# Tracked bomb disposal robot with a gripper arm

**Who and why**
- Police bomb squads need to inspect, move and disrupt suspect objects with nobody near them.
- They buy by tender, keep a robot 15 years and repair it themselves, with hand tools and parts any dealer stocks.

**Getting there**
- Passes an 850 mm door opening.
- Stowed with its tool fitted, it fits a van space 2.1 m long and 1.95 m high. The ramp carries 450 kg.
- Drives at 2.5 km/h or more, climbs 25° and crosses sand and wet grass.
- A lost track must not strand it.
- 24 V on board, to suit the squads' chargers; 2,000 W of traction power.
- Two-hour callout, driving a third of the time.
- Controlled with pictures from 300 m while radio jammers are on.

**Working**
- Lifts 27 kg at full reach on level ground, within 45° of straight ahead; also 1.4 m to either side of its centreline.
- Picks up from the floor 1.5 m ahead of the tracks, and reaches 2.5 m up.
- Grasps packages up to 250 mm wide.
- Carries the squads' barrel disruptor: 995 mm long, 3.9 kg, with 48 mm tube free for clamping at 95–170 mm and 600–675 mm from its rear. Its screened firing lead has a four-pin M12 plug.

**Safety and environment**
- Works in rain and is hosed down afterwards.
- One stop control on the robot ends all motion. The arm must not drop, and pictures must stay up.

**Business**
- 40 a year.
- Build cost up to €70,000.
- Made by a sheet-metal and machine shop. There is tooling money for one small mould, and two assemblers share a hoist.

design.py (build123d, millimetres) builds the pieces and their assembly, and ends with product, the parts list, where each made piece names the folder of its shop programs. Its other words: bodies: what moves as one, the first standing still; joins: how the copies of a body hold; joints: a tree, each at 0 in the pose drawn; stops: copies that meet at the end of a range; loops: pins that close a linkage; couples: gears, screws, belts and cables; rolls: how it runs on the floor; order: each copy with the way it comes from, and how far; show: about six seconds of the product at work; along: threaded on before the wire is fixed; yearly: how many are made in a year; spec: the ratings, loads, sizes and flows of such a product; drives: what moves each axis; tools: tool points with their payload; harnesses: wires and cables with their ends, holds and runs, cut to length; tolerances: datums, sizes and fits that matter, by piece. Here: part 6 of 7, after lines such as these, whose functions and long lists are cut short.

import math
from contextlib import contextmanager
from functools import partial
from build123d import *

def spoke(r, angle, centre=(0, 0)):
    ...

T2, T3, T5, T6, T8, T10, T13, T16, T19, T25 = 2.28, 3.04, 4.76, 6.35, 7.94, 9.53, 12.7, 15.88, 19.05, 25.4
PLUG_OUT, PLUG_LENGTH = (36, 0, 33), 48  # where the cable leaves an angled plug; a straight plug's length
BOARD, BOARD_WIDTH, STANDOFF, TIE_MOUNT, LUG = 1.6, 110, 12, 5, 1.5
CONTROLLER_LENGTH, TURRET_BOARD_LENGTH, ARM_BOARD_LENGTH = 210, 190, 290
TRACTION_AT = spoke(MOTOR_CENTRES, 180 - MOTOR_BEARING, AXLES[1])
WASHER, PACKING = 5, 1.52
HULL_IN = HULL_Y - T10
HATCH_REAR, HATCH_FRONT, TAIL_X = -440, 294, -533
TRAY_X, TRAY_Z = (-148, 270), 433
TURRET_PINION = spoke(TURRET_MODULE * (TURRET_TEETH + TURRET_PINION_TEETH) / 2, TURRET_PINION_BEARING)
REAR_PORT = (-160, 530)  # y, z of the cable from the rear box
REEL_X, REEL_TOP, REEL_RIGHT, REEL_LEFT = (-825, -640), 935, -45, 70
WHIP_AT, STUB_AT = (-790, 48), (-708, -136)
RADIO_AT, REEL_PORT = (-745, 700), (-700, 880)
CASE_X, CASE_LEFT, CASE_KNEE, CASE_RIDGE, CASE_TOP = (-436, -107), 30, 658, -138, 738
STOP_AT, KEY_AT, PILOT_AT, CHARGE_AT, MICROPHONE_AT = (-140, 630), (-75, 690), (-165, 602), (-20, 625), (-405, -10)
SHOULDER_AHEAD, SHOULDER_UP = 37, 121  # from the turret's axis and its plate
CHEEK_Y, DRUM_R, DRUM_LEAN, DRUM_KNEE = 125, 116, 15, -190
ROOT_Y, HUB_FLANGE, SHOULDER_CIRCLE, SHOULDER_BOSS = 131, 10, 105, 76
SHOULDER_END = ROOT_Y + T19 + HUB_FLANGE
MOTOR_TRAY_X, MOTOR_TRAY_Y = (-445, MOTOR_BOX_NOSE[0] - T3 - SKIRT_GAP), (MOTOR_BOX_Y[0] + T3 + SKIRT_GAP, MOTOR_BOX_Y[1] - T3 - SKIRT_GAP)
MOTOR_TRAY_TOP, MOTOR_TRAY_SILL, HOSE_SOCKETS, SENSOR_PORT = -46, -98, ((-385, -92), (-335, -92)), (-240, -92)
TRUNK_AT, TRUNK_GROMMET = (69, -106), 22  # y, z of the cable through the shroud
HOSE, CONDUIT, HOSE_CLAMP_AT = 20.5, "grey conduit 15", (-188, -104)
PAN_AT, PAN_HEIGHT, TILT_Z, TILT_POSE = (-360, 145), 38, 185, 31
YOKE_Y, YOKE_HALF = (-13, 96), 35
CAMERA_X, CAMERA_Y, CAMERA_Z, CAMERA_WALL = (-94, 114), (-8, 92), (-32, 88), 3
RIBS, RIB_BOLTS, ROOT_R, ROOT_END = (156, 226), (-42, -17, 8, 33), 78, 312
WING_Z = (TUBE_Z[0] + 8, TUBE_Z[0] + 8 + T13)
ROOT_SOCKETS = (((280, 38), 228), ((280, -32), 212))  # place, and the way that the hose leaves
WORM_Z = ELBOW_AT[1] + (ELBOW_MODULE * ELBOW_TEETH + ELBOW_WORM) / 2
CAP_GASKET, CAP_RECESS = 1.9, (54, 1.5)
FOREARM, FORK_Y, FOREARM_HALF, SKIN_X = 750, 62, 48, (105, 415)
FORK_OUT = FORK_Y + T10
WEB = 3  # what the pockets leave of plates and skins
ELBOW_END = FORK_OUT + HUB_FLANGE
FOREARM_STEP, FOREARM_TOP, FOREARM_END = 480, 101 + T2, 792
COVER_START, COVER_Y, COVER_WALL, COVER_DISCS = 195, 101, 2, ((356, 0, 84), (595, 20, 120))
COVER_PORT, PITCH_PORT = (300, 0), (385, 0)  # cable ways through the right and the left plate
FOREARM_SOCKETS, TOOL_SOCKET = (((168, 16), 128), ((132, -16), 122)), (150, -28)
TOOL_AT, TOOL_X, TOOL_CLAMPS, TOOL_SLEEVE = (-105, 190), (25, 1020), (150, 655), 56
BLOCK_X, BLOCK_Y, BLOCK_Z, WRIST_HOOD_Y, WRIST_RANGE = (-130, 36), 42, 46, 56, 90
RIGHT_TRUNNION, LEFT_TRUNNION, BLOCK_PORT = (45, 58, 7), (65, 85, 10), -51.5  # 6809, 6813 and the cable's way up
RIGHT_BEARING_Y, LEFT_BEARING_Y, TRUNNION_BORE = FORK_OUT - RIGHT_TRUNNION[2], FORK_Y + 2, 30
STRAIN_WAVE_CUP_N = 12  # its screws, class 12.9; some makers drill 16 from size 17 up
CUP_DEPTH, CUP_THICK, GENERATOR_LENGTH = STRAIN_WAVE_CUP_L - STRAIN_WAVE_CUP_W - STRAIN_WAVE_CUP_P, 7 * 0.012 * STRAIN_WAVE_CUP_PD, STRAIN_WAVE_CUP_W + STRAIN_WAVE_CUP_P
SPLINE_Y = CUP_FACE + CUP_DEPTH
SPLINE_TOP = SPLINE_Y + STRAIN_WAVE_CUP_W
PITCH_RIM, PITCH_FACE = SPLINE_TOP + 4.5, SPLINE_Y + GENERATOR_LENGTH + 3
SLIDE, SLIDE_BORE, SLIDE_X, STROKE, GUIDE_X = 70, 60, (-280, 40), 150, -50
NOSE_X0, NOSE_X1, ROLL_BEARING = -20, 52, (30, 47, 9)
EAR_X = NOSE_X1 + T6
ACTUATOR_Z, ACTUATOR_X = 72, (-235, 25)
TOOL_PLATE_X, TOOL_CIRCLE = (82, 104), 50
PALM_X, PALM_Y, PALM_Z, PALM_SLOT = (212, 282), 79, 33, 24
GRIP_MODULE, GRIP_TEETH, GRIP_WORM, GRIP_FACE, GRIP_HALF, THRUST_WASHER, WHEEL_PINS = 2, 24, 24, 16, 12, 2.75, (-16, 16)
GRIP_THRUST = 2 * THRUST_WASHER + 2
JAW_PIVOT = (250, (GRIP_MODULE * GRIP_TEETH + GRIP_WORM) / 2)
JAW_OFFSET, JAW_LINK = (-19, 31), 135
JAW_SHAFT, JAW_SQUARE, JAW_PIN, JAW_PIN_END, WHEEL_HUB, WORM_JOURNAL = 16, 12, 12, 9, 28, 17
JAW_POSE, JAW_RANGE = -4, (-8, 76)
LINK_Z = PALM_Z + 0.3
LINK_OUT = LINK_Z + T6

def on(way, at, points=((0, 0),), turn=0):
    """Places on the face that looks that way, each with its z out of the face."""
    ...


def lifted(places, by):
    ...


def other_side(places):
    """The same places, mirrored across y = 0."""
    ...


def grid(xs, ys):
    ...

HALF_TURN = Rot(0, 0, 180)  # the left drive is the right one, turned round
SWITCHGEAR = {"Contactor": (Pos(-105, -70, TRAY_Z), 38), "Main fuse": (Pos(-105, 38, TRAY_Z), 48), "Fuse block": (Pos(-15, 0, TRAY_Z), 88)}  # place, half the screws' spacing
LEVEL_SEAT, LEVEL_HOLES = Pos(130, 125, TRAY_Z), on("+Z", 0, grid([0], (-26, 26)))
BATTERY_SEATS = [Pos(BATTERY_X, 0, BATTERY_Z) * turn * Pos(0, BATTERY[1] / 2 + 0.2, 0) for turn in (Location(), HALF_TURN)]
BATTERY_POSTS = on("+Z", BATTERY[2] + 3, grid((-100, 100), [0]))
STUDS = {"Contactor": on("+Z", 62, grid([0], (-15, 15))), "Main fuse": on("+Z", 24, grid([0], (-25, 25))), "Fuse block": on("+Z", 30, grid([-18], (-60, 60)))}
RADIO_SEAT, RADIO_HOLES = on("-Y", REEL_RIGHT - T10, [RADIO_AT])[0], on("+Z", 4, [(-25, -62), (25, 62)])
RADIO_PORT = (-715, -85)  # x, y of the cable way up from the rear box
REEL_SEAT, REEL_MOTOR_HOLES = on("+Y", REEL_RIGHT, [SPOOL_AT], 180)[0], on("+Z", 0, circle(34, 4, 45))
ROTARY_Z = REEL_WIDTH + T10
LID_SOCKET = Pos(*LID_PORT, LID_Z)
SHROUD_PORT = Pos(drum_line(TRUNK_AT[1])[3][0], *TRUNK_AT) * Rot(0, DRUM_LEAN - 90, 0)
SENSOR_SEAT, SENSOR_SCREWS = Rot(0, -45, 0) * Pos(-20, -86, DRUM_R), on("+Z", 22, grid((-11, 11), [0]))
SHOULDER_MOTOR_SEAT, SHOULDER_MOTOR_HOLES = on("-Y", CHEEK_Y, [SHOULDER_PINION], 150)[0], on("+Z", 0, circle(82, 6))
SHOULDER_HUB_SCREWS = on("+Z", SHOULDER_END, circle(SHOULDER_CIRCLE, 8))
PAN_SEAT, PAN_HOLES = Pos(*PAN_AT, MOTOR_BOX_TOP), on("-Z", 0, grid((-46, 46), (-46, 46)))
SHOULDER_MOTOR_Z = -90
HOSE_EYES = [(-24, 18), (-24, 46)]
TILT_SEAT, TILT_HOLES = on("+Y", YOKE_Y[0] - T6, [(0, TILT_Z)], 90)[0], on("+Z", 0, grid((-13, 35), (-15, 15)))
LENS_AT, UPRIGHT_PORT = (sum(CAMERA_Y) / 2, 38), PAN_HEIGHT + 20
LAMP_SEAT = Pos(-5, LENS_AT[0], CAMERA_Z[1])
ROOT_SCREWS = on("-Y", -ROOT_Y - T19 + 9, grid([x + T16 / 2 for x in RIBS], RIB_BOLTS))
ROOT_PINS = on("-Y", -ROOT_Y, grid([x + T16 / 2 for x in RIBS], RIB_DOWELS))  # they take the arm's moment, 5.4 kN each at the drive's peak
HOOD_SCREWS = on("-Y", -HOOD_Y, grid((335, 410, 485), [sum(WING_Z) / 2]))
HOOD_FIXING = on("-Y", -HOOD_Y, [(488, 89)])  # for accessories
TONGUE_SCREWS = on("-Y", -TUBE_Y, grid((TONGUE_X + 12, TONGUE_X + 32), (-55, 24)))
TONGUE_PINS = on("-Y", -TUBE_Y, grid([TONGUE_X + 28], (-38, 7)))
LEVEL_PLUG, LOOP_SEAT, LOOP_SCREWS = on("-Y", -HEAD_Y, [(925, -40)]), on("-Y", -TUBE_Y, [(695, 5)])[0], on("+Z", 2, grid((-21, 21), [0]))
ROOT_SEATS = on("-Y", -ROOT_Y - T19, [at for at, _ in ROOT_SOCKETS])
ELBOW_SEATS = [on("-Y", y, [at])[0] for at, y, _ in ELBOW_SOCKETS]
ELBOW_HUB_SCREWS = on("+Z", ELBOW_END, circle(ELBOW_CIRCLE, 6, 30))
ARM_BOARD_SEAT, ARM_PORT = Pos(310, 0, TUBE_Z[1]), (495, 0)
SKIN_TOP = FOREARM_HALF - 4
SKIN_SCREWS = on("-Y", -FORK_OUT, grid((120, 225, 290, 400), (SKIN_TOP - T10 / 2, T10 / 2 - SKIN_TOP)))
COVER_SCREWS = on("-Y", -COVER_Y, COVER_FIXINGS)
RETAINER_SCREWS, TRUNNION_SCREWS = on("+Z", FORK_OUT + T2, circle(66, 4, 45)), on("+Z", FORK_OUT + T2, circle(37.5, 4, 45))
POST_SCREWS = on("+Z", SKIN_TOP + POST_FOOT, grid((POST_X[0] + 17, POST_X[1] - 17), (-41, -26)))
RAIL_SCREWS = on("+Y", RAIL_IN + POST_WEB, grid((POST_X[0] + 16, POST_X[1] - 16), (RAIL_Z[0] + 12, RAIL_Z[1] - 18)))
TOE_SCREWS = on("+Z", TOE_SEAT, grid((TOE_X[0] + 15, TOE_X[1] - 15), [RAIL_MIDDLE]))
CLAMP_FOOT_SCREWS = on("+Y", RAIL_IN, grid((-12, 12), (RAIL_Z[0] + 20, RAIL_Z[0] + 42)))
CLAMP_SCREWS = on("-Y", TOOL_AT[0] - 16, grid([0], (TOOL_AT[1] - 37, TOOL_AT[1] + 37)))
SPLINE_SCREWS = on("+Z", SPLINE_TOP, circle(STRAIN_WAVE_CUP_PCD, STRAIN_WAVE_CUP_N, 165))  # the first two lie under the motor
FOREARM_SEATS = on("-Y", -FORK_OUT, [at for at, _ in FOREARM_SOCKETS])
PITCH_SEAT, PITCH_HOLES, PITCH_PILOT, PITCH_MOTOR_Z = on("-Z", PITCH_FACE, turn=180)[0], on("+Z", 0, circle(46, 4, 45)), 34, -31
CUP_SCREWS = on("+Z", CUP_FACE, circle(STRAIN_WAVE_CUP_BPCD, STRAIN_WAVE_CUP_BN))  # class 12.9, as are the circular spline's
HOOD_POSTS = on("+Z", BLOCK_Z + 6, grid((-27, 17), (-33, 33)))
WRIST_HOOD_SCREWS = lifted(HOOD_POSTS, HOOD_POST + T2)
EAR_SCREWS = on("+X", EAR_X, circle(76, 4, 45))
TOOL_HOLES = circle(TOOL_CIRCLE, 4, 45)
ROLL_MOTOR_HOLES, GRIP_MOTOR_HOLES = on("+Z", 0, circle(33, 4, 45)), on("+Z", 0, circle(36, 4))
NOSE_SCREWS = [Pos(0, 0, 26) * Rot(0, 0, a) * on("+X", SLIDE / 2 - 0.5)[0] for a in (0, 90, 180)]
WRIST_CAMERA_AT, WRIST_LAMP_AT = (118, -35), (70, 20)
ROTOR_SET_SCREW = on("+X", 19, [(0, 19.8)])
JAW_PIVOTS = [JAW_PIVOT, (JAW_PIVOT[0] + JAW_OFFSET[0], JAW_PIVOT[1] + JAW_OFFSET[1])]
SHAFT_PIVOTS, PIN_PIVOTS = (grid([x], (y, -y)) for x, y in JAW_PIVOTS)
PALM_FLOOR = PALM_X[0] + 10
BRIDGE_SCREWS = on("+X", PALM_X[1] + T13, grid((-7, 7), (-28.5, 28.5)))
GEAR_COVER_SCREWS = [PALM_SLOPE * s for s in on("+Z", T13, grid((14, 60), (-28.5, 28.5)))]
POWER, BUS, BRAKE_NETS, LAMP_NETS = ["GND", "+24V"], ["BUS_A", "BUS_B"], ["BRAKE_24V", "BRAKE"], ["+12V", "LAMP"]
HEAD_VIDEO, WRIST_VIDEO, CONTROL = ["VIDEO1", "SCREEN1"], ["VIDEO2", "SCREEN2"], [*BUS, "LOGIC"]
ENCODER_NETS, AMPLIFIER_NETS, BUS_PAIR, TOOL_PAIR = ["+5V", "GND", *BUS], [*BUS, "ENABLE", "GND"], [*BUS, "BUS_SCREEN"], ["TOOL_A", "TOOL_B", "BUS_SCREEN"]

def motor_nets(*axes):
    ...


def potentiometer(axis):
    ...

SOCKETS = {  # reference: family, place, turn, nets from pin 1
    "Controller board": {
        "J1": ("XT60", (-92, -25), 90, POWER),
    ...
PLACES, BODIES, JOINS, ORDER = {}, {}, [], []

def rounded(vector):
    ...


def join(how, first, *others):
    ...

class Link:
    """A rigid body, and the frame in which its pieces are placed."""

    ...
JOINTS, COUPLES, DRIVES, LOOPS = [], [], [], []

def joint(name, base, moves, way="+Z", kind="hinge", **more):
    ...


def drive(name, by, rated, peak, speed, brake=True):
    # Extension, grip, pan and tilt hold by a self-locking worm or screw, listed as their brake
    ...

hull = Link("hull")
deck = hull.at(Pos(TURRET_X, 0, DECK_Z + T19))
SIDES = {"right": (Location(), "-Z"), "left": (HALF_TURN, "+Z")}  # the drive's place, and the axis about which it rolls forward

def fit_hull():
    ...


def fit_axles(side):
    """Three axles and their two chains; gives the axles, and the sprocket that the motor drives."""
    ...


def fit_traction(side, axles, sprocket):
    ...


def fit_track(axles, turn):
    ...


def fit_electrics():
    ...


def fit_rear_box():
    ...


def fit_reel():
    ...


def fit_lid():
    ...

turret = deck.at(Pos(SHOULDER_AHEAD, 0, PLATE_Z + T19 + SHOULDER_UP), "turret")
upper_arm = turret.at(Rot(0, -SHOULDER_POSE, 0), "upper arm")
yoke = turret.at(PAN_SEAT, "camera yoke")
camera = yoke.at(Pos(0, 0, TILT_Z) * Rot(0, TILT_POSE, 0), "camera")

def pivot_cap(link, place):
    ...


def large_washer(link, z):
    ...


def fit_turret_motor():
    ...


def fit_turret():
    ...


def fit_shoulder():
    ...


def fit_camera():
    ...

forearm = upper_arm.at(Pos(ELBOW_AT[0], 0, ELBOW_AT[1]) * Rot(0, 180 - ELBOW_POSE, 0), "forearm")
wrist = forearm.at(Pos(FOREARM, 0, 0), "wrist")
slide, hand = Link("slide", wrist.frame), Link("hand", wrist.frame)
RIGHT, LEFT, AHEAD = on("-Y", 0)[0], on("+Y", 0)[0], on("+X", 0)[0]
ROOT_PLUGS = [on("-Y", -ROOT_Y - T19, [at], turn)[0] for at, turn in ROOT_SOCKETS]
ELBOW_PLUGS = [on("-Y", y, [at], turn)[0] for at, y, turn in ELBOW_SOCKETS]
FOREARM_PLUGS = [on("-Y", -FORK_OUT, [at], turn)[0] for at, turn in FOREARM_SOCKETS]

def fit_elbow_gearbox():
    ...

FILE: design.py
def fit_upper_arm():
    flip = lambda z: Pos(0, 0, z) * Rot(180, 0, 0) * Pos(0, 0, -z)
    with upper_arm.bench("upper arm", "+X", 100):
        tube = upper_arm.fit("Arm tube")
        for x in RIBS:  # TIG
            join("weld", tube, upper_arm.fit("Arm rib", "-Y", place=Pos(x - RIBS[0], 0, 0)), upper_arm.fit("Arm rib", "+Y", place=Pos(x + RIBS[0] + T16, 0, 0) * HALF_TURN))
        join("weld", tube, upper_arm.fit("Arm wing", "-Y"), upper_arm.fit("Arm wing", "+Y", place=flip(sum(WING_Z) / 2)), upper_arm.fit("Arm tube end", "-X"))
        for k, pins in enumerate((ROOT_PINS[:2], other_side(ROOT_PINS[:2]), ROOT_PINS[2:], other_side(ROOT_PINS[2:])), 1):
            upper_arm.dowels(f"Arm rib-{k}", 8, 30, pins, 17)
        join("glue", tube, upper_arm.fit("Hood seal", "+Z", 120))
        with upper_arm.bench("elbow gearbox", "+X", 360):
            fit_elbow_gearbox()
        upper_arm.screws("Button screw", 8, 20, TONGUE_SCREWS + other_side(TONGUE_SCREWS))
        join("press", "Elbow housing-1", *upper_arm.fit_all("Pull dowel", lifted(TONGUE_PINS + other_side(TONGUE_PINS), -20), 22))
        upper_arm.board("Arm board", ARM_BOARD_SEAT, ARM_BOARD_LENGTH)
        upper_arm.receptacles(ELBOW_SEATS)
    for piece, side, way, place, screws in (("Root plate", RIGHT, "-Y", Location(), ROOT_SCREWS), ("Left root plate", LEFT, "+Y", Pos(0, 2 * ROOT_Y + T19, 0), other_side(ROOT_SCREWS))):
        upper_arm.fit(piece, way, 40, place)
        upper_arm.screws("Button screw", 8, 35, lifted(screws, 9))
        upper_arm.fit_all("Shoulder hub", [side])
        upper_arm.at(side).screws("Cap screw", 8, 25, SHOULDER_HUB_SCREWS)
        pivot_cap(upper_arm, side * Pos(0, 0, SHOULDER_END))
    upper_arm.receptacles(ROOT_SEATS)
    with upper_arm.bench("arm hood", "+Z", 40, (120, 0, 0), (0, 0, 100), (500, 0, 0)):
        hood = upper_arm.fit("Arm hood")
        for piece, way, fixing in (("Right hood side", "-Y", HOOD_FIXING), ("Left hood side", "+Y", other_side(HOOD_FIXING))):
            with upper_arm.bench(piece.lower(), way, 60):
                upper_arm.clinch(upper_arm.fit(piece), 5, fixing, T2)
            join("weld", hood, f"{piece}-1")  # TIG, sealed all round
    upper_arm.screws("Button screw", 5, 12, HOOD_SCREWS + HOOD_FIXING + other_side(HOOD_SCREWS + HOOD_FIXING))
    upper_arm.fit_all("Strap loop", [LOOP_SEAT])
    upper_arm.at(LOOP_SEAT).screws("Button screw", 4, 8, LOOP_SCREWS)


def fit_wrist():
    tube, spindle = slide.at(AHEAD), hand.at(AHEAD)
    body = wrist.fit("Wrist block")
    join("press", body, *wrist.fit_all("Slide bush", on("+X", BLOCK_X[1] - 40) + on("-X", BLOCK_X[0] + 40), 50))
    with tube.bench("slide", "+Z", 340):
        tube.fit("Roll housing")
        motor = tube.at(Pos(0, 0, NOSE_X0))
        drive("wrist roll", motor.gearmotor("Roll", 50, "hand"), 30, 45, 60, False)
        motor.screws("Cap screw", 4, 12, lifted(ROLL_MOTOR_HOLES, 6))
        with tube.bench("roll spindle", "+Z", 70):
            shaft = spindle.fit("Roll spindle")
            for z, way in ((0, "-Z"), (NOSE_X1 - ROLL_BEARING[2], "+Z")):
                join("press", shaft, tube.bearing("Roll bearing", z, way, 70, "hand")[1])  # the outer rings slide in; the push plate keeps them
        join("glue", tube.fit("Slide tube", "-Z", 280), *tube.screws("Set screw", 6, 8, NOSE_SCREWS))  # thread locker
    join("glue", body, *wrist.fit_all("Guide pin", on("-Z", -BLOCK_Z - 1.5, [(GUIDE_X, 0)])))  # thread locker
    actuator = [wrist.add("Extension actuator"), slide.add("Extension rod")]
    wrist.put(actuator, "+Z")
    wrist.fit_all("Hood post", HOOD_POSTS)
    slide.fit("Push plate", "+X")
    slide.screws("Cap screw", 8, 20, on("+X", EAR_X, [(0, ACTUATOR_Z)]))
    ring = [tube.add("Slip ring stator"), spindle.add("Slip ring rotor", Pos(0, 0, EAR_X + 1))]
    tube.put(ring, "+Z")
    spindle.at(Pos(0, 0, EAR_X + 1)).screws("Set screw", 3, 4, ROTOR_SET_SCREW)
    slide.screws("Cap screw", 5, 20, lifted(EAR_SCREWS, 3))
    spindle.key(shaft, 25, sum(TOOL_PLATE_X) / 2, 18)
    spindle.fit("Tool plate", "+Z")
    large_washer(spindle, TOOL_PLATE_X[1])
    joint("wrist pitch", forearm, wrist, "-Y", range=[-WRIST_RANGE, WRIST_RANGE], after={"elbow": 90})  # parked, the wrist lies against the upper arm
    joint("extension", wrist, slide, "+X", "slide", range=[0, STROKE])
    joint("wrist roll", slide, hand, "+X")
    drive("extension", actuator, 600, 900, 20)


def fit_pitch_drive():
    case, cup = Link("forearm", wrist.frame * LEFT), wrist.at(LEFT)
    motor, rotor, seat = case.at(PITCH_SEAT), Link("pitch drive", case.frame), Pos(0, 0, SPLINE_Y)
    case.fit("Pitch housing", "+Z", 30)
    cup.fit("Trunnion washer", "+Z", 70)
    flexspline = cup.fit("Flexspline", "+Z", 70, seat)
    cup.fit("Flexspline washer", "+Z", 70)
    cup.screws("Cap screw", 6, 30, lifted(CUP_SCREWS, CUP_THICK + T3))
    case.fit("Circular spline", "+Z", 30, seat * Rot(0, 0, 180 / STRAIN_WAVE_CUP_N))
    case.screws("Cap screw", 6, 60, SPLINE_SCREWS[:2])
    with case.bench("pitch motor", "+Z", 40):
        case.fit("Pitch lid")
        drive("wrist pitch", motor.gearmotor("Pitch", 40, rotor.body), 260, 390, 10)
        motor.screws("Button screw", 5, 12, lifted(PITCH_HOLES, 6))
        generator = rotor.fit("Wave generator", "-Z", 40, seat * Rot(0, 0, 90))
        large_washer(rotor.at(PITCH_SEAT), PITCH_FACE - SPLINE_Y)
    case.screws("Cap screw", 6, 65, lifted(SPLINE_SCREWS[2:], PITCH_RIM - SPLINE_TOP))
    joint("pitch drive", forearm, rotor, "-Z")
    COUPLES.append({"follows": "pitch drive", "drive": "wrist pitch", "ratio": -100, "between": [generator, flexspline], "unit": True})


def fit_forearm():
    def plate(name, side, bearing, y):
        join("press", forearm.fit(name), Link("forearm", wrist.frame * side).bearing(bearing, y, "+Z", 20, "wrist")[0])

    def hub(side):
        forearm.fit_all("Elbow hub", [side])
        forearm.at(side).screws("Button screw", 8, 20, ELBOW_HUB_SCREWS)
        for piece in ("Cap gasket", "Elbow cap"):
            forearm.at(side).fit_all(piece, on("+Z", ELBOW_END), 10)
        forearm.at(side).screws("Button screw", 10, 20, on("+Z", ELBOW_END + WASHER + CAP_RECESS[1]))

    seat, trunnion = wrist.at(RIGHT, "forearm"), wrist.at(RIGHT)
    with forearm.bench("forearm", "-Y", 150):
        plate("Right forearm plate", RIGHT, "Right wrist bearing", RIGHT_BEARING_Y)
        seat.fit("Bearing retainer", "+Z", 10)
        seat.screws("Button screw", 3, 8, RETAINER_SCREWS)
        forearm.grommet("Right forearm plate-1", on("-Y", -FORK_OUT, [COVER_PORT]), 32, 26, WEB)
        forearm.fit("Forearm bottom", "+Y", place=Rot(180, 0, 0))
        forearm.screws("Button screw", 5, 20, SKIN_SCREWS[1::2])
    hub(RIGHT)
    with forearm.bench("wrist", "+Y", 150):
        fit_wrist()
    trunnion.fit("Trunnion cap", "+Z", 10)
    trunnion.screws("Button screw", 3, 8, TRUNNION_SCREWS)
    with forearm.bench("left forearm plate", "+Y", 60):
        plate("Left forearm plate", LEFT, "Left wrist bearing", LEFT_BEARING_Y)
        forearm.fit_all("Cable gland", on("+Y", FORK_OUT, [PITCH_PORT]))
        forearm.fit_all("Gland nut", on("-Y", FORK_OUT - WEB, [PITCH_PORT]))
    forearm.screws("Button screw", 5, 20, other_side(SKIN_SCREWS[1::2]))
    hub(LEFT)
    fit_pitch_drive()
    forearm.receptacles(FOREARM_SEATS)
    tube = slide.at(AHEAD)
    with tube.bench("slide cap", "-Z", 30):
        cap = tube.fit("Slide cap")
        tube.grommet(cap, on("-Z", SLIDE_X[0] - 2), 14, 7, 2)
    join("glue", "Slide tube-1", cap)  # bedded in sealant
    with forearm.bench("forearm top", "+Z", 60):
        forearm.fit("Forearm top")
        forearm.fit_all("Accessory socket", on("+Z", SKIN_TOP, [TOOL_SOCKET]))
        forearm.fit_all("Panel nut", on("-Z", SKIN_TOP - WEB, [TOOL_SOCKET]))
    forearm.screws("Button screw", 5, 20, SKIN_SCREWS[::2] + other_side(SKIN_SCREWS[::2]))
    forearm.fit("Cable cover", "-Y")
    forearm.screws("Button screw", 4, 40, COVER_SCREWS)
    for piece, (x, z, _), t, length in zip(("Small inspection cap", "Large inspection cap"), COVER_DISCS, (T6, T3), (12, 8)):
        forearm.fit_all(piece, on("-Y", -COVER_Y, [(x, z)]))
        forearm.screws("Button screw", 4, length, on("-Y", -COVER_Y - t, [(x, z)]))
    wrist.fit("Wrist hood", "+Z", 80)
    wrist.screws("Button screw", 6, 12, WRIST_HOOD_SCREWS[:2])
    with wrist.bench("wrist camera", "+Z", 60):
        wrist.fit("Wrist camera bracket")
        wrist.fit_all("Lamp", on("+Z", FOREARM_TOP + T3, [WRIST_LAMP_AT]))
        wrist.fit_all("Wrist camera", on("+Z", FOREARM_TOP + T3, [WRIST_CAMERA_AT]))
        wrist.fit_all("Thin nut M8", on("-Z", FOREARM_TOP, [WRIST_LAMP_AT, WRIST_CAMERA_AT]))
    wrist.screws("Button screw", 6, 16, lifted(WRIST_HOOD_SCREWS[2:], T3))


def link_screws(link, places):
    link.fit_all("Link washer", places, 10)
    link.screws("Button screw", 5, 10, lifted(places, 2))


def fit_jaw(name, side):
    """The worm wheel's pair of links, the pair that keeps the finger parallel, and the finger."""
    pairs = [hand.at(Pos(x, side * y, 0) * Rot(0, 0, side * JAW_POSE), f"{name} {kind}") for (x, y), kind in zip(JAW_PIVOTS, ("jaw", "idler"))]
    x, y = spoke(JAW_LINK, JAW_POSE, JAW_PIVOT)
    finger = hand.at(Pos(x, side * y, 0) * Rot(90 - 90 * side, 0, 0), f"{name} finger")
    spin, ends = "+Z" if side > 0 else "-Z", [(0, 0), (JAW_LINK, 0)]
    wheel = pairs[0].fit("Gripper worm wheel", (0.2, side, 0), 80)
    shaft = pairs[0].fit("Jaw shaft", "+Z", 80)
    for pin in pairs[0].fit_all("Wheel pin", on("+X", -WHEEL_HUB / 2, grid([0], WHEEL_PINS)), 50):
        join("press", pin, wheel, shaft)
    pairs[1].fit("Jaw pin", "+Z", 80)
    cover = hand.at(Rot(90 - 90 * side, 0, 0))
    cover.fit("Gear cover", (3, 2, 0), 40)
    cover.screws("Button screw", 4, 20, GEAR_COVER_SCREWS)
    join("press", shaft, pairs[0].fit("Jaw link", "-Z", 20, Pos(0, 0, -LINK_OUT)))
    pairs[1].fit("Idler link", "-Z", 20, Pos(0, 0, -LINK_OUT))
    for pair in pairs:
        link_screws(pair, on("-Z", -LINK_OUT))
    with hand.bench(f"{name} finger", "+Z", 80):
        tip = finger.fit("Finger")
        join("press", tip, *finger.fit_all("Jaw bush", on("+Z", PALM_Z - 9, [(0, 0), JAW_OFFSET]) + on("-Z", 9 - PALM_Z, [(0, 0), JAW_OFFSET]), 15))
        join("glue", tip, finger.fit("Finger pad", "-Y", 10))
        for pair in pairs:
            pair.fit("Jaw pin", "+Z", 80, Pos(JAW_LINK, 0, 0))
    join("press", shaft, pairs[0].fit("Jaw link", "+Z", 20, Pos(0, 0, LINK_Z)))
    pairs[1].fit("Idler link", "+Z", 20, Pos(0, 0, LINK_Z))
    for pair in pairs:
        link_screws(pair, on("+Z", LINK_OUT, ends) + on("-Z", -LINK_OUT, ends[1:]))
    joint("grip" if side > 0 else pairs[0].body, hand, pairs[0], spin, **({"range": [a - JAW_POSE for a in JAW_RANGE]} if side > 0 else {}))
    joint(pairs[1].body, hand, pairs[1], spin)
    joint(finger.body, pairs[0], finger)
    LOOPS.append({"between": [finger.body, pairs[1].body], "at": pairs[1].point(JAW_LINK), "axis": hand.way("+Z")})
    return wheel


def fit_gripper():
    turn = -(JAW_POSE * GRIP_TEETH + 90)  # brings the groove to the wheels' teeth
    motor, worm = hand.at(*on("+X", PALM_X[0])), hand.at(*on("+X", JAW_PIVOT[0], turn=turn), "grip worm")
    with hand.bench("gripper body", "+X", 95):
        body = hand.fit("Gripper body")
        for bush, pivots in (("Shaft bush", SHAFT_PIVOTS), ("Jaw bush", PIN_PIVOTS)):
            join("press", body, *hand.fit_all(bush, on("+Z", PALM_SLOT, pivots) + on("-Z", -PALM_SLOT, pivots), 15))
        drive("grip", motor.gearmotor("Grip", 40, worm.body, turn), 100, 125, 6.2)
        motor.screws("Cap screw", 3, 14, lifted(GRIP_MOTOR_HOLES, 10))
        hand.put([hand.add("Rear thrust bearing", *on("+X", PALM_FLOOR)), worm.add("Rear thrust washer", *on("-Z", PALM_FLOOR + GRIP_THRUST - JAW_PIVOT[0]))], "+X", 70)
        screw = worm.fit("Gripper worm", "+Z", 70)
        hand.fit("Roll sleeve", "-X", 100, *on("+X", TOOL_PLATE_X[1] - 4))
    hand.screws("Cap screw", 6, 130, on("+X", PALM_FLOOR, TOOL_HOLES))
    thrust = PALM_X[1] - GRIP_THRUST
    hand.put([worm.add("Thrust washer", Pos(0, 0, thrust - JAW_PIVOT[0])), hand.add("Thrust bearing", *on("+X", thrust + THRUST_WASHER))], "+X", 30)
    with hand.bench("worm bridge", "+X", 20):
        join("press", hand.fit("Worm bridge"), hand.fit("Worm bush", "-X", 15, *on("+X", PALM_X[1])))
    hand.screws("Cap screw", 4, 25, BRIDGE_SCREWS)
    left, right = fit_jaw("left", 1), fit_jaw("right", -1)
    joint("grip worm", hand, worm)
    COUPLES.append({"follows": "grip worm", "drive": "grip", "ratio": -GRIP_TEETH, "between": [screw, left]})
    COUPLES.append({"follows": "right jaw", "drive": "grip worm", "ratio": -1 / GRIP_TEETH, "between": [right, screw]})


def fit_tool():
    forearm.fit("Tool post", "+Z")
    forearm.screws("Cap screw", 6, 16, POST_SCREWS)
    with forearm.bench("tool rail", "+Z", 70):
        forearm.fit("Tool rail")
        for x in TOOL_CLAMPS:
            forearm.fit("Tool saddle", "-Y", 20, Pos(x, 0, 0))
            forearm.at(Pos(x, 0, 0)).screws("Button screw", 6, 25, CLAMP_FOOT_SCREWS)
    forearm.screws("Cap screw", 8, 20, RAIL_SCREWS)
    forearm.screws("Cap screw", 6, 60, TOE_SCREWS)
    tool = forearm.fit("Barrel tool", "-Y", 80)
    for x in TOOL_CLAMPS:
        join("clamp", forearm.fit("Tool clamp cap", "-Y", 40, Pos(x, 0, 0)), tool)
        forearm.at(Pos(x, 0, 0)).screws("Cap screw", 6, 30, CLAMP_SCREWS)


fit_hull()
fit_rear_box()
AXLE_UNITS = {side: fit_axles(side) for side in SIDES}
fit_turret_motor()
for side in SIDES:
    fit_traction(side, *AXLE_UNITS[side])
fit_electrics()
TYRES = [tyre for side in SIDES for tyre in fit_track(AXLE_UNITS[side][0], SIDES[side][0])]
fit_reel()
fit_turret()
fit_shoulder()
fit_lid()
fit_camera()
fit_upper_arm()
fit_forearm()
fit_gripper()
fit_tool()
turret.fit_all("Straight plug", on("-Y", MOTOR_TRAY_Y[0], HOSE_SOCKETS))
upper_arm.fit_all("Angled plug", ROOT_PLUGS + ELBOW_PLUGS)
forearm.fit_all("Angled plug", FOREARM_PLUGS)


# Battery rail: two batteries in series, 24 V, 200 A fuse; with every drive at its rating it carries 165 A. Its 10 A tap feeds the
#   controller (Logic), and through the key switch the three boards' converters for logic, cameras, lamps, radio and reel.
# Drive rail: 24 V behind the contactor, whose coil hangs on the key switch and the stop button (Panel, Logic). The fuse block feeds
#   each traction amplifier (100 A), the turret's bridge (15 A), and on a pair each the turret board and the arm board (30 A, Trunk).
# Traction motors, brakes, encoders: their amplifiers (Traction). Turret motor, brake, encoder: controller (Turret drive).
# Shoulder motor, brake, encoder, limit sensor, camera pan and tilt, zoom camera, lamp: turret board.
# Elbow motor, brake, encoder: arm board (Elbow drive), fed through the shoulder hoses. Pitch, extension, roll and grip, the wrist
#   camera, its lamp and the accessory socket: arm board, through the elbow hoses (Forearm; Gripper behind the slip ring).
# The tool's line is a screened pair of its own, isolated from the robot and shorted at rest. It is fed from the drive rail, so the stop
#   button kills it, and only while the arm board's arming relay and then its release relay are both held in, each by its own command.
# The joints' absolute encoders answer on the RS-485 bus, a screened twisted pair whose screen is earthed at the controller.
# Video runs in coax, whose screens are earthed at the cameras only.
# The brakes are spring-applied: they close when the drive rail falls, while video and link stay up.
# The reel motor's feed (REEL_12V) passes a relay on the controller board, whose coil lies across the contactor's, from STOP to COIL:
#   the stop button drops both.

HARNESSES = []
SIGNAL, FLEXIBLE = "AWG26 PTFE", "AWG26 silicone"
COLOURS = {"GND": "black", "24V": "red", "BAT": "red", "LOGIC": "red", "12V": "yellow", "+5V": "orange", "_A": "blue", "_B": "brown", "_POS": "green"}


def end(link, copy, by, at, out, row=None, **more):
    return {"on": copy, "by": by, "at": link.point(*at), "out": link.way(out), **({"row": link.way(row)} if row else {}), **more}


def header(board, ref):
    return {"board": f"{board} board-1", "ref": ref, "keyed": f"sleeve marked {ref}"}


def hold(link, at, along, by=None):
    """A clamp or gland, or else a loose breakout that moves with the link."""
    return {**({"by": by} if by else {"body": link.body}), "at": link.point(*at), "along": link.way(along)}


def tie(link, base, way, at, point, along, d, after=None, leaves=None):
    """A mount bonded to the base, right after the step that puts that copy, and its tie round a bundle d across."""
    seat = link.at(*on(way, at, [point], 0 if along[1] == ("Y" if way[1] == "X" else "X") else 90))
    mount = seat.add("Tie mount")
    join("glue", base, mount)
    path = [rounded(20 * v for v in seat.way("+Z")), *([rounded(160 * v for v in link.way(leaves))] if leaves else [])]
    for steps in (ORDER, *(step["steps"] for step in ORDER if "group" in step)):
        for k in [k for k, step in enumerate(steps) if (after or base) in step.get("put", ())]:
            steps.insert(k + 1, {"put": [mount], "path": path})
    return {"tie": mount, "at": seat.point(z=TIE_MOUNT + d / 2), "along": link.way(along)}

def wires(a, b, nets, size=SIGNAL, amps=0.3, first=(1, 1)):
    colour = lambda net: next((c for tail, c in COLOURS.items() if net.endswith(tail)), "white")
    return [[net, f"{a}.{first[0] + k}", f"{b}.{first[1] + k}", f"{size} {colour(net)}", amps] for k, net in enumerate(nets)]


def coax(a, b, nets, first):
    return {"kind": "75 ohm micro coax", "d": 1.2, "from": a, "to": b, "cores": [[net, str(first[0] + k), str(first[1] + k), ("white", "black")[k], 0.02] for k, net in enumerate(nets)]}


def pair(a, b, nets, at_a, at_b=None, amps=0.1):
    """A twisted pair in a screen of its own; a third net is the screen's drain wire."""
    cores = [[net, str(p), str(q), colour, amps] for net, p, q, colour in zip(nets, at_a, at_b or at_a, ("blue", "brown", "black"))]
    return {"kind": "1x2x0.14 screened twisted pair, PTFE robot cable", "d": 2.4, "from": a, "to": b, "cores": cores}


def logic_wire(a, b):
    return wires(a, b, CONTROL[2:], "AWG22 silicone", 1.5, (3, 3))


def run(link, *stations, **more):
    """Ends and holds by name, free lengths, and points in the link's frame."""
    return {"via": [link.point(*s) if isinstance(s, tuple) else s for s in stations], **more}


def fan(start, **lengths):
    return [[start, length, name] for name, length in lengths.items()]


def harness(name, after, ends, runs, conductors=(), holds=None, **more):
    HARNESSES.append({"name": name, **({"after": after} if after else {}), "ends": ends, "holds": holds or {}, "runs": runs, "wires": list(conductors), **more})


def placed(piece, link, place):
    """The copy that stands there, of any piece whose name ends so."""
    return next(f"{name}-{k}" for name in PLACES if name.lower().endswith(piece.lower()) for k, p in enumerate(PLACES[name], 1) if (p.position - (link.frame * place).position).length < 0.01)


def servo_wires(axis, size, amps, encoder=ENCODER_NETS):
    return [*wires("power", "motor", motor_nets(axis), size, amps), *wires("sense", "brake", BRAKE_NETS), *wires("sense", "encoder", encoder, first=(3, 1))]


def receptacle(link, place, pitch):
    return end(link.at(place), placed("Receptacle", link, place), "solder", (0, 0, -10), "-Z", "+X", pitch=pitch)


def hose_plug(link, piece, place, pins=19):
    at, out = (PLUG_OUT, "+X") if piece == "Angled plug" else ((0, 0, PLUG_LENGTH), "+Z")
    return end(link.at(place), placed("Receptacle", link, place), f"M23 {pins}", at, out, drawn=placed(piece, link, place), keyed="by the insert and its clocking")


def wire_supply():  # the lugs are tubular ones, 50 mm2 with a 6.5 mm eye
    post = lambda n, k, out: end(hull, f"Battery-{n}", "ring M6", (BATTERY_SEATS[n - 1] * BATTERY_POSTS[k]).position, out, "+Z", mm2=50)
    stud = lambda name, k, out: end(hull, f"{name}-1", "ring M6", (SWITCHGEAR[name][0] * STUDS[name][k]).position, out, "+Z", mm2=50)
    for name, net, a, b, stations in (
        ("Battery link", "MIDDLE", post(1, 0, "-Y"), post(2, 1, "+Y"), [155]),
        ("Battery plus", "BAT", post(1, 1, (1, 1, 0)), stud("Main fuse", 1, "+Y"), [142, (-135, 122, 485)]),
        ("Battery minus", "GND", post(2, 0, (1, 1, 0)), stud("Fuse block", 1, (-1, -2, 0)), [215, (-105, -15, 505)]),
        ("Fuse to contactor", "BAT", stud("Main fuse", 0, "-X"), stud("Contactor", 1, "-X"), [131, (-158, -20, 476)]),
        ("Drive rail", "+24V", stud("Contactor", 0, "-Y"), stud("Fuse block", 0, "-Y"), [155, (-69, -138, 479)]),
    ):
        harness(name, "Fuse block-1", {"a": a, "b": b}, [run(hull, "a", *stations, "b")], wires("a", "b", [net], "50 mm2 silicone", 165))


def outlet(k, by, **more):
    return end(hull.at(SWITCHGEAR["Fuse block"][0]), "Fuse block-1", by, (15, 29 * k - 58, 30), "+Z", "+X", keyed=f"sleeve marked F{k + 1}", **more)


def wire_traction():
    for n, (side, (turn, _)) in enumerate(SIDES.items(), 1):  # each amplifier hangs on the far wall, beside its motor's tail
        frame, x, z = hull.at(turn), *TRACTION_AT
        face = lambda by, x, z, **more: end(frame, f"Traction amplifier-{3 - n}", by, (x, HULL_IN - 28, z), "-Y", "+X", **more)
        lead = lambda part, y, d: end(frame, f"Traction {part}-{n}", "lead", (x, y, z + d / 2), "+Z", "+X")
        harness(f"Traction {side}", "Controller board-1",
                {"power": face("ferrule", -52, 530, pitch=11), "sense": face("Micro-Fit 2x3", -62, 490), "motor": lead("motor", 112, 120), "brake": lead("brake", 135, 112), "encoder": lead("encoder", 168, 60)},
                [run(frame, "power", 150, "motor"), run(frame, "sense", 60, "joint", 50, "brake"), run(frame, "joint", 80, (x, 160, 420), "encoder")],
                servo_wires("TRACTION", "16 mm2 silicone", 54, ["+5V", "GND", "COUNT_A", "COUNT_B"]), {"joint": hold(frame, (x + 8, 140, 450), "-Z")})
        harness(f"Amplifier supply {side}", "Controller board-1", {"a": outlet(8 - 4 * n, "ferrule", pitch=11), "b": face("ferrule", 0, 530, pitch=11)},
                [run(frame, "a", 135, "b")], wires("a", "b", POWER, "16 mm2 silicone", 54))
        harness(f"Amplifier bus {side}", "Controller board-1", {"a": header("Controller", f"J{6 - n}"), "b": face("Micro-Fit 2x2", 50, 500)},
                [run(frame, "a", (145, 265)[n - 1], "b", cover="twisted")], wires("a", "b", AMPLIFIER_NETS))


def wire_hull():
    tray = partial(tie, hull, "Electronics tray-1", "+Z", TRAY_Z)
    harness("Controller supply", "Controller board-1", {"a": outlet(3, "XT60"), "b": header("Controller", "J1")}, [run(hull, "a", 115, (30, 14, 510), "b")], wires("a", "b", POWER, "AWG14 silicone", 8))
    harness("Logic", "Controller board-1",
            {"board": header("Controller", "J2"), "tap": end(hull, "Main fuse-1", "spade 6.3", (-89, 70, TRAY_Z + 14), "+X"), "minus": end(hull, "Fuse block-1", "spade 6.3", (8, 78, TRAY_Z + 20), "+Y"),
             "coil": end(hull, "Contactor-1", "lead", (-76, -70, TRAY_Z + 12), "+X")},
            [run(hull, "board", 165, (35, 80, 490), "tie", 80, "tap"), run(hull, "tie", 220, (-58, 60, 438), (-58, -50, 440), "coil"), run(hull, "minus", 65, "tie")],
            [*wires("board", "tap", ["BAT"], "AWG18 silicone", 8), *wires("board", "minus", ["GND"], "AWG18 silicone", 8, (2, 1)), *wires("board", "coil", ["STOP", "COIL"], "AWG18 silicone", first=(3, 1))],
            {"tie": tray((-25, 118), "-X", 6)})
    harness("Inclinometer", "Controller board-1", {"a": header("Controller", "J10"), "b": end(hull.at(LEVEL_SEAT), "Inclinometer-1", "lead", (18, 0, 14), "+X", "+Y")},
            [run(hull, "a", 130, (178, 105, 480), "b", cover="twisted")], wires("a", "b", ENCODER_NETS))
    panel = lambda copy, at, deep: end(hull, copy, "solder", (CASE_X[0] + deep, *at), "+X", "+Y", pitch=6)
    nets = SOCKETS["Controller board"]["J3"][3]
    harness("Lid", "Controller board-1", {"a": header("Controller", "J3"), "b": receptacle(hull, LID_SOCKET, 2)},  # its slack lets the lid rise until a hand reaches J3
            [run(hull, "a", 420, (30, 75, 545), (-60, 120, 535), (-150, 70, 530), (-150, -30, 515), "b", cover="braid")],
            [*wires("a", "b", nets[:4], "AWG18 silicone", 3), *wires("a", "b", nets[4:6], "AWG18 silicone", 8, (5, 5)), *wires("a", "b", nets[6:], first=(7, 7))])
    harness("Panel", "@middle case",
            {"lid": hose_plug(hull, "Straight plug", LID_SOCKET), "key": panel("Key switch-1", KEY_AT, 34), "stop": panel("Stop button-1", STOP_AT, 34), "charge": receptacle(hull, *on("-X", CASE_X[0], [CHARGE_AT]), 6),
             "pilot": panel("Pilot lamp-1", PILOT_AT, 24), "microphone": end(hull, "Microphone-1", "solder", (*MICROPHONE_AT, CASE_TOP - 8), "-Z", "+Y", pitch=3)},
            [run(hull, "lid", 260, (-190, -40, 700), (-260, -50, 680), "joint", cover="braid"), *fan("joint", key=85, stop=115, pilot=160, charge=125, microphone=130)],
            [*wires("lid", "key", nets[:2], "AWG18 silicone", 3), *wires("lid", "stop", nets[2:4], "AWG18 silicone", first=(3, 1)),
             *wires("key", "pilot", ["KEYED"], "AWG18 silicone", first=(2, 1)), *wires("charge", "pilot", ["GND"], "AWG18 silicone", first=(2, 2)),
             *wires("lid", "charge", nets[4:6], "AWG18 silicone", 8, (5, 1)), *wires("lid", "microphone", nets[6:], first=(7, 1))],
            {"joint": hold(hull, (-330, -70, 660), "-X")})
    motor = deck.at(Pos(*TURRET_PINION, -T19))
    lead = lambda part, z, d: end(motor, f"Turret {part}-1", "lead", (-d / 2, 0, z), "-X", "+Y")
    harness("Turret drive", "Controller board-1",
            {"power": header("Controller", "J8"), "sense": header("Controller", "J9"), "motor": lead("motor", -170, 64), "brake": lead("brake", -195, 62), "encoder": lead("encoder", -219, 44)},
            [run(hull, "power", 200, (200, 60, 490), "tie"), run(hull, "sense", 175, (215, 85, 480), "tie"), run(hull, "tie", 125, "joint", cover="braid"), *fan("joint", motor=65, brake=90, encoder=120)],
            servo_wires("TURRET", "AWG18 silicone", 7), {"tie": tray((252, 110), "+X", 6), "joint": hold(hull, (290, 80, 345), "-Z")})
    harness("Trunk", "@motor tray",
            {"shoulder": outlet(1, "XT60"), "arm": outlet(2, "XT60"), "bus": header("Controller", "J7"), "power": header("Turret", "J1"), "signal": header("Turret", "J2"),
             "hose": {**receptacle(turret, on("-Y", MOTOR_TRAY_Y[0], HOSE_SOCKETS)[1], 6), "after": "Hose clamp-1"}},
            [run(hull, "shoulder", 125, "feeds"), run(hull, "arm", 140, "feeds"), run(hull, "feeds", 170, "below"), run(hull, "bus", 230, (190, -20, 500), "below", cover="twisted"),
             run(deck, "below", 550, (-70, -20, -75), (0, 0, -10), (0, 0, 110), (-40, 20, 172), "above", cover="spiral"), ["above", 58, "fork"], *fan("fork", power=95, hose=120), run(turret, "fork", 100, "signal", cover="twisted")],
            [*wires("shoulder", "power", POWER, "AWG12 silicone", 22), *wires("arm", "hose", POWER, "AWG12 silicone", 26.5), *logic_wire("bus", "signal")],
            {"feeds": hold(hull, (100, -58, 490), (3, -0.3, -1)), "below": tray((252, -70), "+X", 14), "above": tie(turret, "Turret plate-1", "+Z", -SHOULDER_UP, (-180, TRUNK_AT[0]), "-X", 14), "fork": hold(turret, (-236, *TRUNK_AT), "-X")},
            cables=[pair("bus", "signal", BUS_PAIR, (1, 2, 8)), coax("bus", "signal", WRIST_VIDEO, (4, 4)), coax("bus", "signal", HEAD_VIDEO, (6, 6))])


def wire_reel():
    radio, reel = hull.at(RADIO_SEAT), hull.at(REEL_SEAT)
    gland = lambda n, x: hold(hull, (x, *REAR_PORT), "-X", f"Cable gland-{n}")
    harness("Radio", "Radio-1",
            {"board": header("Controller", "J6"), "radio": end(radio, "Radio-1", "Micro-Fit 2x5", (27, -52, 28), "-Y", "+X", fitted_in_place=True), "reel": end(reel, "Reel motor-1", "solder", (-20, 0, -58), "-X", "+Z", pitch=5)},
            [run(hull, "board", 695, (40, 0, 552), (-150, -130, 550), "hull", 69, "box", 280, (-640, -140, 480), "fork", cover="shrink"), ["fork", 85, "radio"], run(hull, "fork", 300, (-700, -104, 630), (-698, -108, 780), "reel")],
            wires("board", "radio", ["+12V", "GND"], "AWG24 PTFE", 1.3), {"hull": gland(2, HATCH_REAR - 12), "box": gland(1, TAIL_X + 12), "fork": hold(hull, (*RADIO_PORT, 560), "+Z")},
            cables=[pair("board", "radio", BUS, (3, 4)), coax("board", "radio", HEAD_VIDEO, (5, 5)), coax("board", "radio", WRIST_VIDEO, (7, 7)),  # the pairs' screens are spliced to GND behind the board's plug
                    pair("board", "radio", ["AUDIO", "GND"], (9, 10)), pair("board", "reel", ["REEL_12V", "REEL"], (11, 12), (1, 2), 1.3)])
    cheek = {"tie": tie(hull, "Right reel cheek-1", "+Y", REEL_RIGHT, (-745, 918), "+X", 2.5, "Fibre spool-1")}
    for name, at, z, points, holds in (("Whip aerial", WHIP_AT, 14, [120, "tie", 215, (-700, -36, 888), (-704, -60, 884)], cheek), ("Stub aerial", STUB_AT, 34, [170, (STUB_AT[0], -122, 855)], {})):
        harness(name, "Radio-1", {"a": end(hull, f"{name}-1", "SMA", (*at, REEL_TOP + T5 - 10), "-Z", after="Stub aerial-1"), "b": end(radio, "Radio-1", "SMA", (14, 52, z), "+Y", keyed="standard and reverse polarity")},
                [run(hull, "a", *points, "b")], holds=holds, cables=[{"kind": "coax RG316", "d": 2.5, "from": "a", "to": "b"}])
    x, z = REEL_PORT
    harness("Fibre lead", "Radio-1", {"a": end(reel, "Rotary joint stator-1", "lead", (0, 0, ROTARY_Z + 22), "+Z", "+X"), "b": end(radio, "Radio-1", "LC", (31, 52, 32), "+Y", "+X")},
            [run(hull, "a", 415, (-735, 150, 845), (x, REEL_LEFT + 20, z), (x, REEL_RIGHT, z), "b")], cables=[{"kind": "fibre", "d": 2, "from": "a", "to": "b"}])


def wire_turret():
    motor = turret.at(SHOULDER_MOTOR_SEAT)
    lead = lambda part, x, d: end(motor, f"Shoulder {part}-1", "lead", (x, 0, SHOULDER_MOTOR_Z + d / 2), "+Z", "+X")
    harness("Shoulder drive", "@motor tray", {"power": header("Turret", "J5"), "sense": header("Turret", "J6"), "motor": lead("motor", 165, 76), "brake": lead("brake", 192, 74), "encoder": lead("encoder", 216, 44)},
            [run(turret, "power", 67, "joint", 75, "motor"), run(turret, "sense", 130, "joint", 90, "brake"), run(turret, "joint", 115, "encoder")],
            servo_wires("SHOULDER", "AWG14 silicone", 20), {"joint": hold(turret, (-295, 135, -15), "+Z")})
    harness("Shoulder limit", "@shroud", {"a": {**header("Turret", "J3"), "fitted_in_place": True}, "b": end(turret.at(SENSOR_SEAT), "Limit sensor-1", "lead", (0, 24, 12), "+Y", "+X")},
            [run(turret, "a", 225, (-300, 95, -60), (SENSOR_PORT[0] - 4, 62, -88), (SENSOR_PORT[0], MOTOR_TRAY_Y[0], SENSOR_PORT[1]), "tie", 250, (-208, -38, -50), (-196, -42, -18), (-152, -30, 30), (-115, -35, 68), "b", cover="sleeve")], wires("a", "b", SOCKETS["Turret board"]["J3"][3]),
            {"tie": tie(turret.at(SHROUD_PORT), "Shoulder shroud-1", "+Z", 0, (40, -75), "-Y", 3.5)})
    harness("Pan drive", "@motor tray", {"a": header("Turret", "J7"), "b": end(turret.at(PAN_SEAT), "Pan gearbox-1", "JST XH 5", (0, -35, -55), "-Z", "+X")},
            [run(turret, "a", 245, "b", cover="braid")], wires("a", "b", SOCKETS["Turret board"]["J7"][3]))
    pivot = YOKE_Y[1] + T6
    harness("Camera head", "@motor tray",
            {"board": header("Turret", "J8"), "tilt": end(yoke.at(TILT_SEAT), "Tilt motor-1", "M8 5", (114, 0, -26), "+X", "+Y", exit=yoke.way("+Y"), fitted_in_place=True, after="@left upright"),
             "zoom": end(camera, "Zoom camera-1", "JST PH 5", (-60, LENS_AT[0], LENS_AT[1] - 28), "-Z", "+Y", fitted_in_place=True), "lamp": end(camera.at(LAMP_SEAT), "Lamp-1", "solder", (0, 0, -8), "-Z", "+X", pitch=3, after="@left upright")},
            [run(yoke, "board", 375, (0, 0, -30), (0, 0, PAN_HEIGHT), (0, 20, UPRIGHT_PORT + 4), "yoke", 105, (0, pivot, UPRIGHT_PORT), "upright", 165, (0, pivot + 22, TILT_Z - 20), (0, pivot, TILT_Z), (0, 78, TILT_Z), "inside", cover="braid"),
             run(yoke, "yoke", 54, (12, 80, UPRIGHT_PORT - 3), "back", 110, (2, YOKE_Y[0], UPRIGHT_PORT), "tilt", cover="braid"), run(camera, "inside", 85, "zoom"), run(camera, "inside", 165, (-45, 80, 20), (-20, 75, 72), "lamp")],
            [*wires("board", "tilt", motor_nets("TILT") + potentiometer("TILT"), FLEXIBLE), *wires("board", "zoom", ["+12V", "GND", "ZOOM"], FLEXIBLE, first=(6, 1)), *wires("board", "lamp", LAMP_NETS, FLEXIBLE, 0.5, (11, 1))],
            {"yoke": tie(yoke, "Yoke base-1", "+Z", PAN_HEIGHT + T10, (0, 62), "+Y", 6), "back": tie(yoke, "Yoke base-1", "+Z", PAN_HEIGHT + T10, (24, 62), "-Y", 3.6),
             "upright": tie(yoke, "Left upright-1", "+Y", pivot, (0, 115), "+Z", 6),
             "inside": tie(camera, "Camera tube-1", "+Z", CAMERA_Z[0] + CAMERA_WALL, (-32, 55), "-X", 6, leaves="+X")}, cables=[coax("board", "zoom", HEAD_VIDEO, (9, 4))])


WRIST_DRIVES = (("J7", motor_nets("PITCH"), 18, 5.3, 1), ("J8", motor_nets("ROLL"), 20, 3, 3), ("J5", SOCKETS["Arm board"]["J5"][3], 22, 2, 5))  # socket, nets, AWG, amps, first pin in the hose


def wire_arm():
    clamp, nets = turret.at(*on("-Y", -CHEEK_Y, [HOSE_CLAMP_AT])), SOCKETS["Arm board"]["J6"][3]
    signals = [w for first, last in ((1, 2), (5, 7), (12, 15)) for w in wires("a", "b", nets[first - 1:last], first=(first, first))]
    sockets, screened = on("-Y", MOTOR_TRAY_Y[0], HOSE_SOCKETS), [pair("a", "b", BUS_PAIR, (1, 2, 6)), coax("a", "b", WRIST_VIDEO, (4, 4))]
    harness("Turret signal outlet", "Hose clamp-1", {"a": header("Turret", "J4"), "b": receptacle(turret, sockets[0], 2)}, [run(turret, "a", 85, "b", cover="twisted")], logic_wire("a", "b"), cables=screened)
    for kind, k, conductors, cables, pitch, pins, ref, lengths, loop in (
        ("power", 1, wires("a", "b", POWER, "AWG12 silicone", 26.5), [], 6, 6, "J1", (233, 690, 270), [(-60, -165, -125), (70, -178, -105), (125, -183, 0), (100, -183, 130)]),
        ("signal", 0, logic_wire("a", "b"), screened, 2, 19, "J2", (300, 755, 230), [(-60, -195, -150), (70, -208, -125), (115, -208, -10), (70, -200, 140)]),
    ):
        x, z = ROOT_SOCKETS[k][0]
        harness(f"Shoulder {kind} hose", None, {"a": hose_plug(turret, "Straight plug", sockets[k], pins), "b": hose_plug(upper_arm, "Angled plug", ROOT_PLUGS[k], pins)},
                [run(turret, "a", lengths[0], "clamp", lengths[1], *loop, "b", cover=CONDUIT)], conductors, {"clamp": hold(clamp, (0, *HOSE_EYES[1 - k]), "+X", "Hose clamp-1")}, cables=cables)
        harness(f"Arm {kind} inlet", placed("Receptacle", upper_arm, ROOT_PLUGS[k]), {"a": receptacle(upper_arm, ROOT_PLUGS[k], pitch), "b": header("Arm", ref)},
                [run(upper_arm, "a", lengths[2], (x, -115, z), (x - 10, -85, 75), (225, -40, 104), "b", cover="twisted")], conductors, cables=cables)
    lead = lambda part, x, d: end(upper_arm, f"Elbow {part}-1", "lead", (x, 0, WORM_Z + d / 2), "+Z", "+Y")
    harness("Elbow drive", "Arm board-1", {"power": header("Arm", "J3"), "sense": header("Arm", "J4"), "motor": lead("motor", 542, 64), "brake": lead("brake", 520, 60), "encoder": lead("encoder", 496, 44)},
            [run(upper_arm, "power", 220, (360, -5, 100), "joint", 135, (520, 0, 28), "motor"), run(upper_arm, "sense", 90, "joint", 120, "brake"), run(upper_arm, "joint", 110, "encoder", cover="twisted")],
            servo_wires("ELBOW", "AWG14 silicone", 13), {"joint": hold(upper_arm, (455, 0, 85), "+X")})
    harness("Arm power outlet", "Arm board-1", {**{ref: header("Arm", ref) for ref, *_ in WRIST_DRIVES}, "b": receptacle(upper_arm, ELBOW_PLUGS[1], 1.6)},
            [*fan("joint", J7=160, J8=110, J5=60), run(upper_arm, "joint", 330, (505, -26, 45), (560, -36, 20), (720, -25, 20), "b", cover="braid")],
            [w for ref, nets, gauge, amps, pin in WRIST_DRIVES for w in wires(ref, "b", nets, f"AWG{gauge} PTFE", amps, (1, pin))], {"joint": hold(upper_arm, (472, -26, 84), (1, 0, -1))})
    screened = [pair("a", "b", BUS_PAIR, (3, 4, 11)), pair("a", "b", TOOL_PAIR, (8, 9, 10), amps=0.3), coax("a", "b", WRIST_VIDEO, (16, 16))]
    harness("Arm signal outlet", "Arm board-1", {"a": {**header("Arm", "J6"), "fitted_in_place": True}, "b": receptacle(upper_arm, ELBOW_PLUGS[0], 1)},
            [run(upper_arm, "a", 490, (480, 24, 55), (560, 24, 20), (770, -18, 20), (835, -18, 20), "b", cover="braid")], signals, cables=screened)
    power = [w for _, nets, gauge, amps, pin in WRIST_DRIVES for w in wires("a", "b", nets, f"AWG{gauge} PTFE", amps, (pin, pin))]
    for kind, k, conductors, cables, loop in (("power", 1, power, [], [380, (815, -140, -150), (830, -135, -225)]), ("signal", 0, signals, screened, [335, (868, -100, -110), (850, -105, -180)])):
        harness(f"Elbow {kind} hose", None, {"a": hose_plug(upper_arm, "Angled plug", ELBOW_PLUGS[k]), "b": hose_plug(forearm, "Angled plug", FOREARM_PLUGS[1 - k])},
                [run(upper_arm, "a", *loop, "b", cover="grey conduit 10")], conductors, cables=cables)


def wire_forearm():
    plate, tube, motor, floor = partial(tie, forearm, "Right forearm plate-1"), slide.at(AHEAD), wrist.at(LEFT * PITCH_SEAT), FORK_OUT - WEB
    stud = lambda copy, at, out: end(wrist, copy, "solder", (*at, FOREARM_TOP + T3 - 9), out, "+X" if out == "-Y" else "+Y", pitch=1.8)
    motors = [w for k, (name, axis, gauge, amps) in enumerate((("pitch", "PITCH", 18, 5.3), ("roll", "ROLL", 20, 3), ("actuator", "SLIDE", 22, 2), ("ring", "GRIP", 22, 2)))
              for w in wires("power", name, motor_nets(axis), f"AWG{gauge} silicone", amps, (2 * k + 1, 1))]
    servos = [w for name in ("pitch", "roll") for w in wires("power", name, BRAKE_NETS, FLEXIBLE, first=(9, 3)) + wires("signal", name, ENCODER_NETS[:2], FLEXIBLE, first=(1, 5))]
    others = [w for name, nets, first in (("actuator", potentiometer("SLIDE"), (5, 3)), ("lamp", LAMP_NETS, (12, 1)), ("camera", ["+12V", "GND"], (14, 1)))
              for w in wires("signal", name, nets, FLEXIBLE, 0.5, first)]
    harness("Forearm", placed("Receptacle", forearm, FOREARM_PLUGS[0]),
            {"power": receptacle(forearm, FOREARM_PLUGS[0], 1.8), "signal": receptacle(forearm, FOREARM_PLUGS[1], 1.1),
             "accessory": end(forearm, "Accessory socket-1", "solder", (*TOOL_SOCKET, SKIN_TOP - 9.5), "-Z", "+X", pitch=2),
             "pitch": end(motor, "Pitch motor-1", "M17 8", (104, 0, PITCH_MOTOR_Z + 27), "+Z", "+Y", exit=motor.way("+X"), fitted_in_place=True),
             "actuator": end(wrist, "Extension actuator-1", "lead", (-130, -23, 62), (1, -1, 0), "+Z"), "roll": end(tube, "Roll encoder-1", "Micro-Fit 2x4", (0, 0, NOSE_X0 - 215), "-Z", "+X", fitted_in_place=True),
             "ring": end(tube, "Slip ring stator-1", "lead", (*spoke(32.5, 110), EAR_X + 12), (*spoke(1, 110), 0), "+Z"), "camera": stud("Wrist camera-1", WRIST_CAMERA_AT, "-Z"), "lamp": stud("Lamp-2", WRIST_LAMP_AT, "-Y")},
            [*fan("inside", power=90, signal=130, accessory=150), run(forearm, "inside", 230, (330, -10, 0), "gland", 275, (450, 125, 0), "pitch", cover="sleeve"),
             run(forearm, "inside", 160, (COVER_PORT[0], -floor, 0), "outside", 127, "middle", 127, "wrist", 275, (FOREARM - 30, -90, -6), (FOREARM, -74, -4), (FOREARM, BLOCK_PORT, 18), (FOREARM - 4, -48, BLOCK_Z + 6), (FOREARM - 27, -46, 64), "front", cover="braid"),
             run(wrist, "front", 65, "actuator"), run(wrist, "front", 125, "rear", 250, (-300, -34, 70), (-335, -12, 30), (-305, 0, 0), "cap", 40, "roll", cover="spiral"),
             run(wrist, "ring", 370, (110, -44, 70), (36, -46, 74), (-27, -46, 74), "front", cover="spiral"),
             run(wrist, "camera", 100, "head", cover="sleeve"), run(wrist, "lamp", 82, (60, -20, 96), "head", cover="sleeve"), run(wrist, "head", 135, (-27, -46, 86), "front", cover="sleeve")],
            [*motors, *servos, *others],
            {"inside": plate("+Y", -floor, (235, 0), "+X", 10), "outside": plate("-Y", -FORK_OUT, (385, 0), "+X", 8), "middle": plate("-Y", -FORK_OUT, (510, 0), "+X", 8), "wrist": plate("-Y", -FORK_OUT, (635, 0), "+X", 8),
             "gland": hold(forearm, (PITCH_PORT[0], FORK_OUT + 12, 0), "+Y", "Cable gland-3"), "cap": hold(slide, (SLIDE_X[0] - 1, 0, 0), "+X", "Grommet 14x7-1"), "head": hold(wrist, (36, -46, 92), "-X"),
             "front": tie(wrist, "Extension actuator-1", "-Y", -23, (-72, ACTUATOR_Z), "-X", 8), "rear": tie(wrist, "Extension actuator-1", "-Y", -23, (-195, ACTUATOR_Z), "-X", 6)},
            cables=[*(pair("signal", name, BUS, (3, 4), (7, 8)) for name in ("pitch", "roll")), pair("signal", "accessory", TOOL_PAIR, (8, 9, 10), (1, 2, 3), 0.3), coax("signal", "camera", WRIST_VIDEO, (16, 3))])  # the encoders' screens end on pin 11
    harness("Gripper", "Tool plate-1", {"a": end(hand, "Slip ring rotor-1", "lead", (EAR_X + 18, -22, 0), "+X", "+Z"), "b": end(hand, "Grip motor-1", "JST XH 2", (PALM_X[0] - 88, 14, 0), "-X", "+Z", fitted_in_place=True)},
            [run(hand, "a", 115, (TOOL_PLATE_X[1], -22, 0), (118, -18, 14), (116, 4, 22), "b")], wires("a", "b", motor_nets("GRIP"), "AWG22 silicone", 2))
    harness("Tool lead", None, {"a": end(forearm, "Accessory socket-1", "M12 4", (*TOOL_SOCKET, SKIN_TOP + 11), "+Z", "+Y", exit=forearm.way("+X")), "b": end(forearm, "Barrel tool-1", "lead", (285, TOOL_AT[0], TOOL_AT[1] - 30.3), "-Z", "+X")},
            [run(forearm, "a", 210, (250, -70, 85), "b")], cables=[{"kind": "2x0.25 screened cable", "d": 4.5, "from": "a", "to": "b", "amps": 0.5}])


wire_supply()
wire_traction()
wire_hull()
wire_reel()
wire_turret()
wire_arm()
wire_forearm()
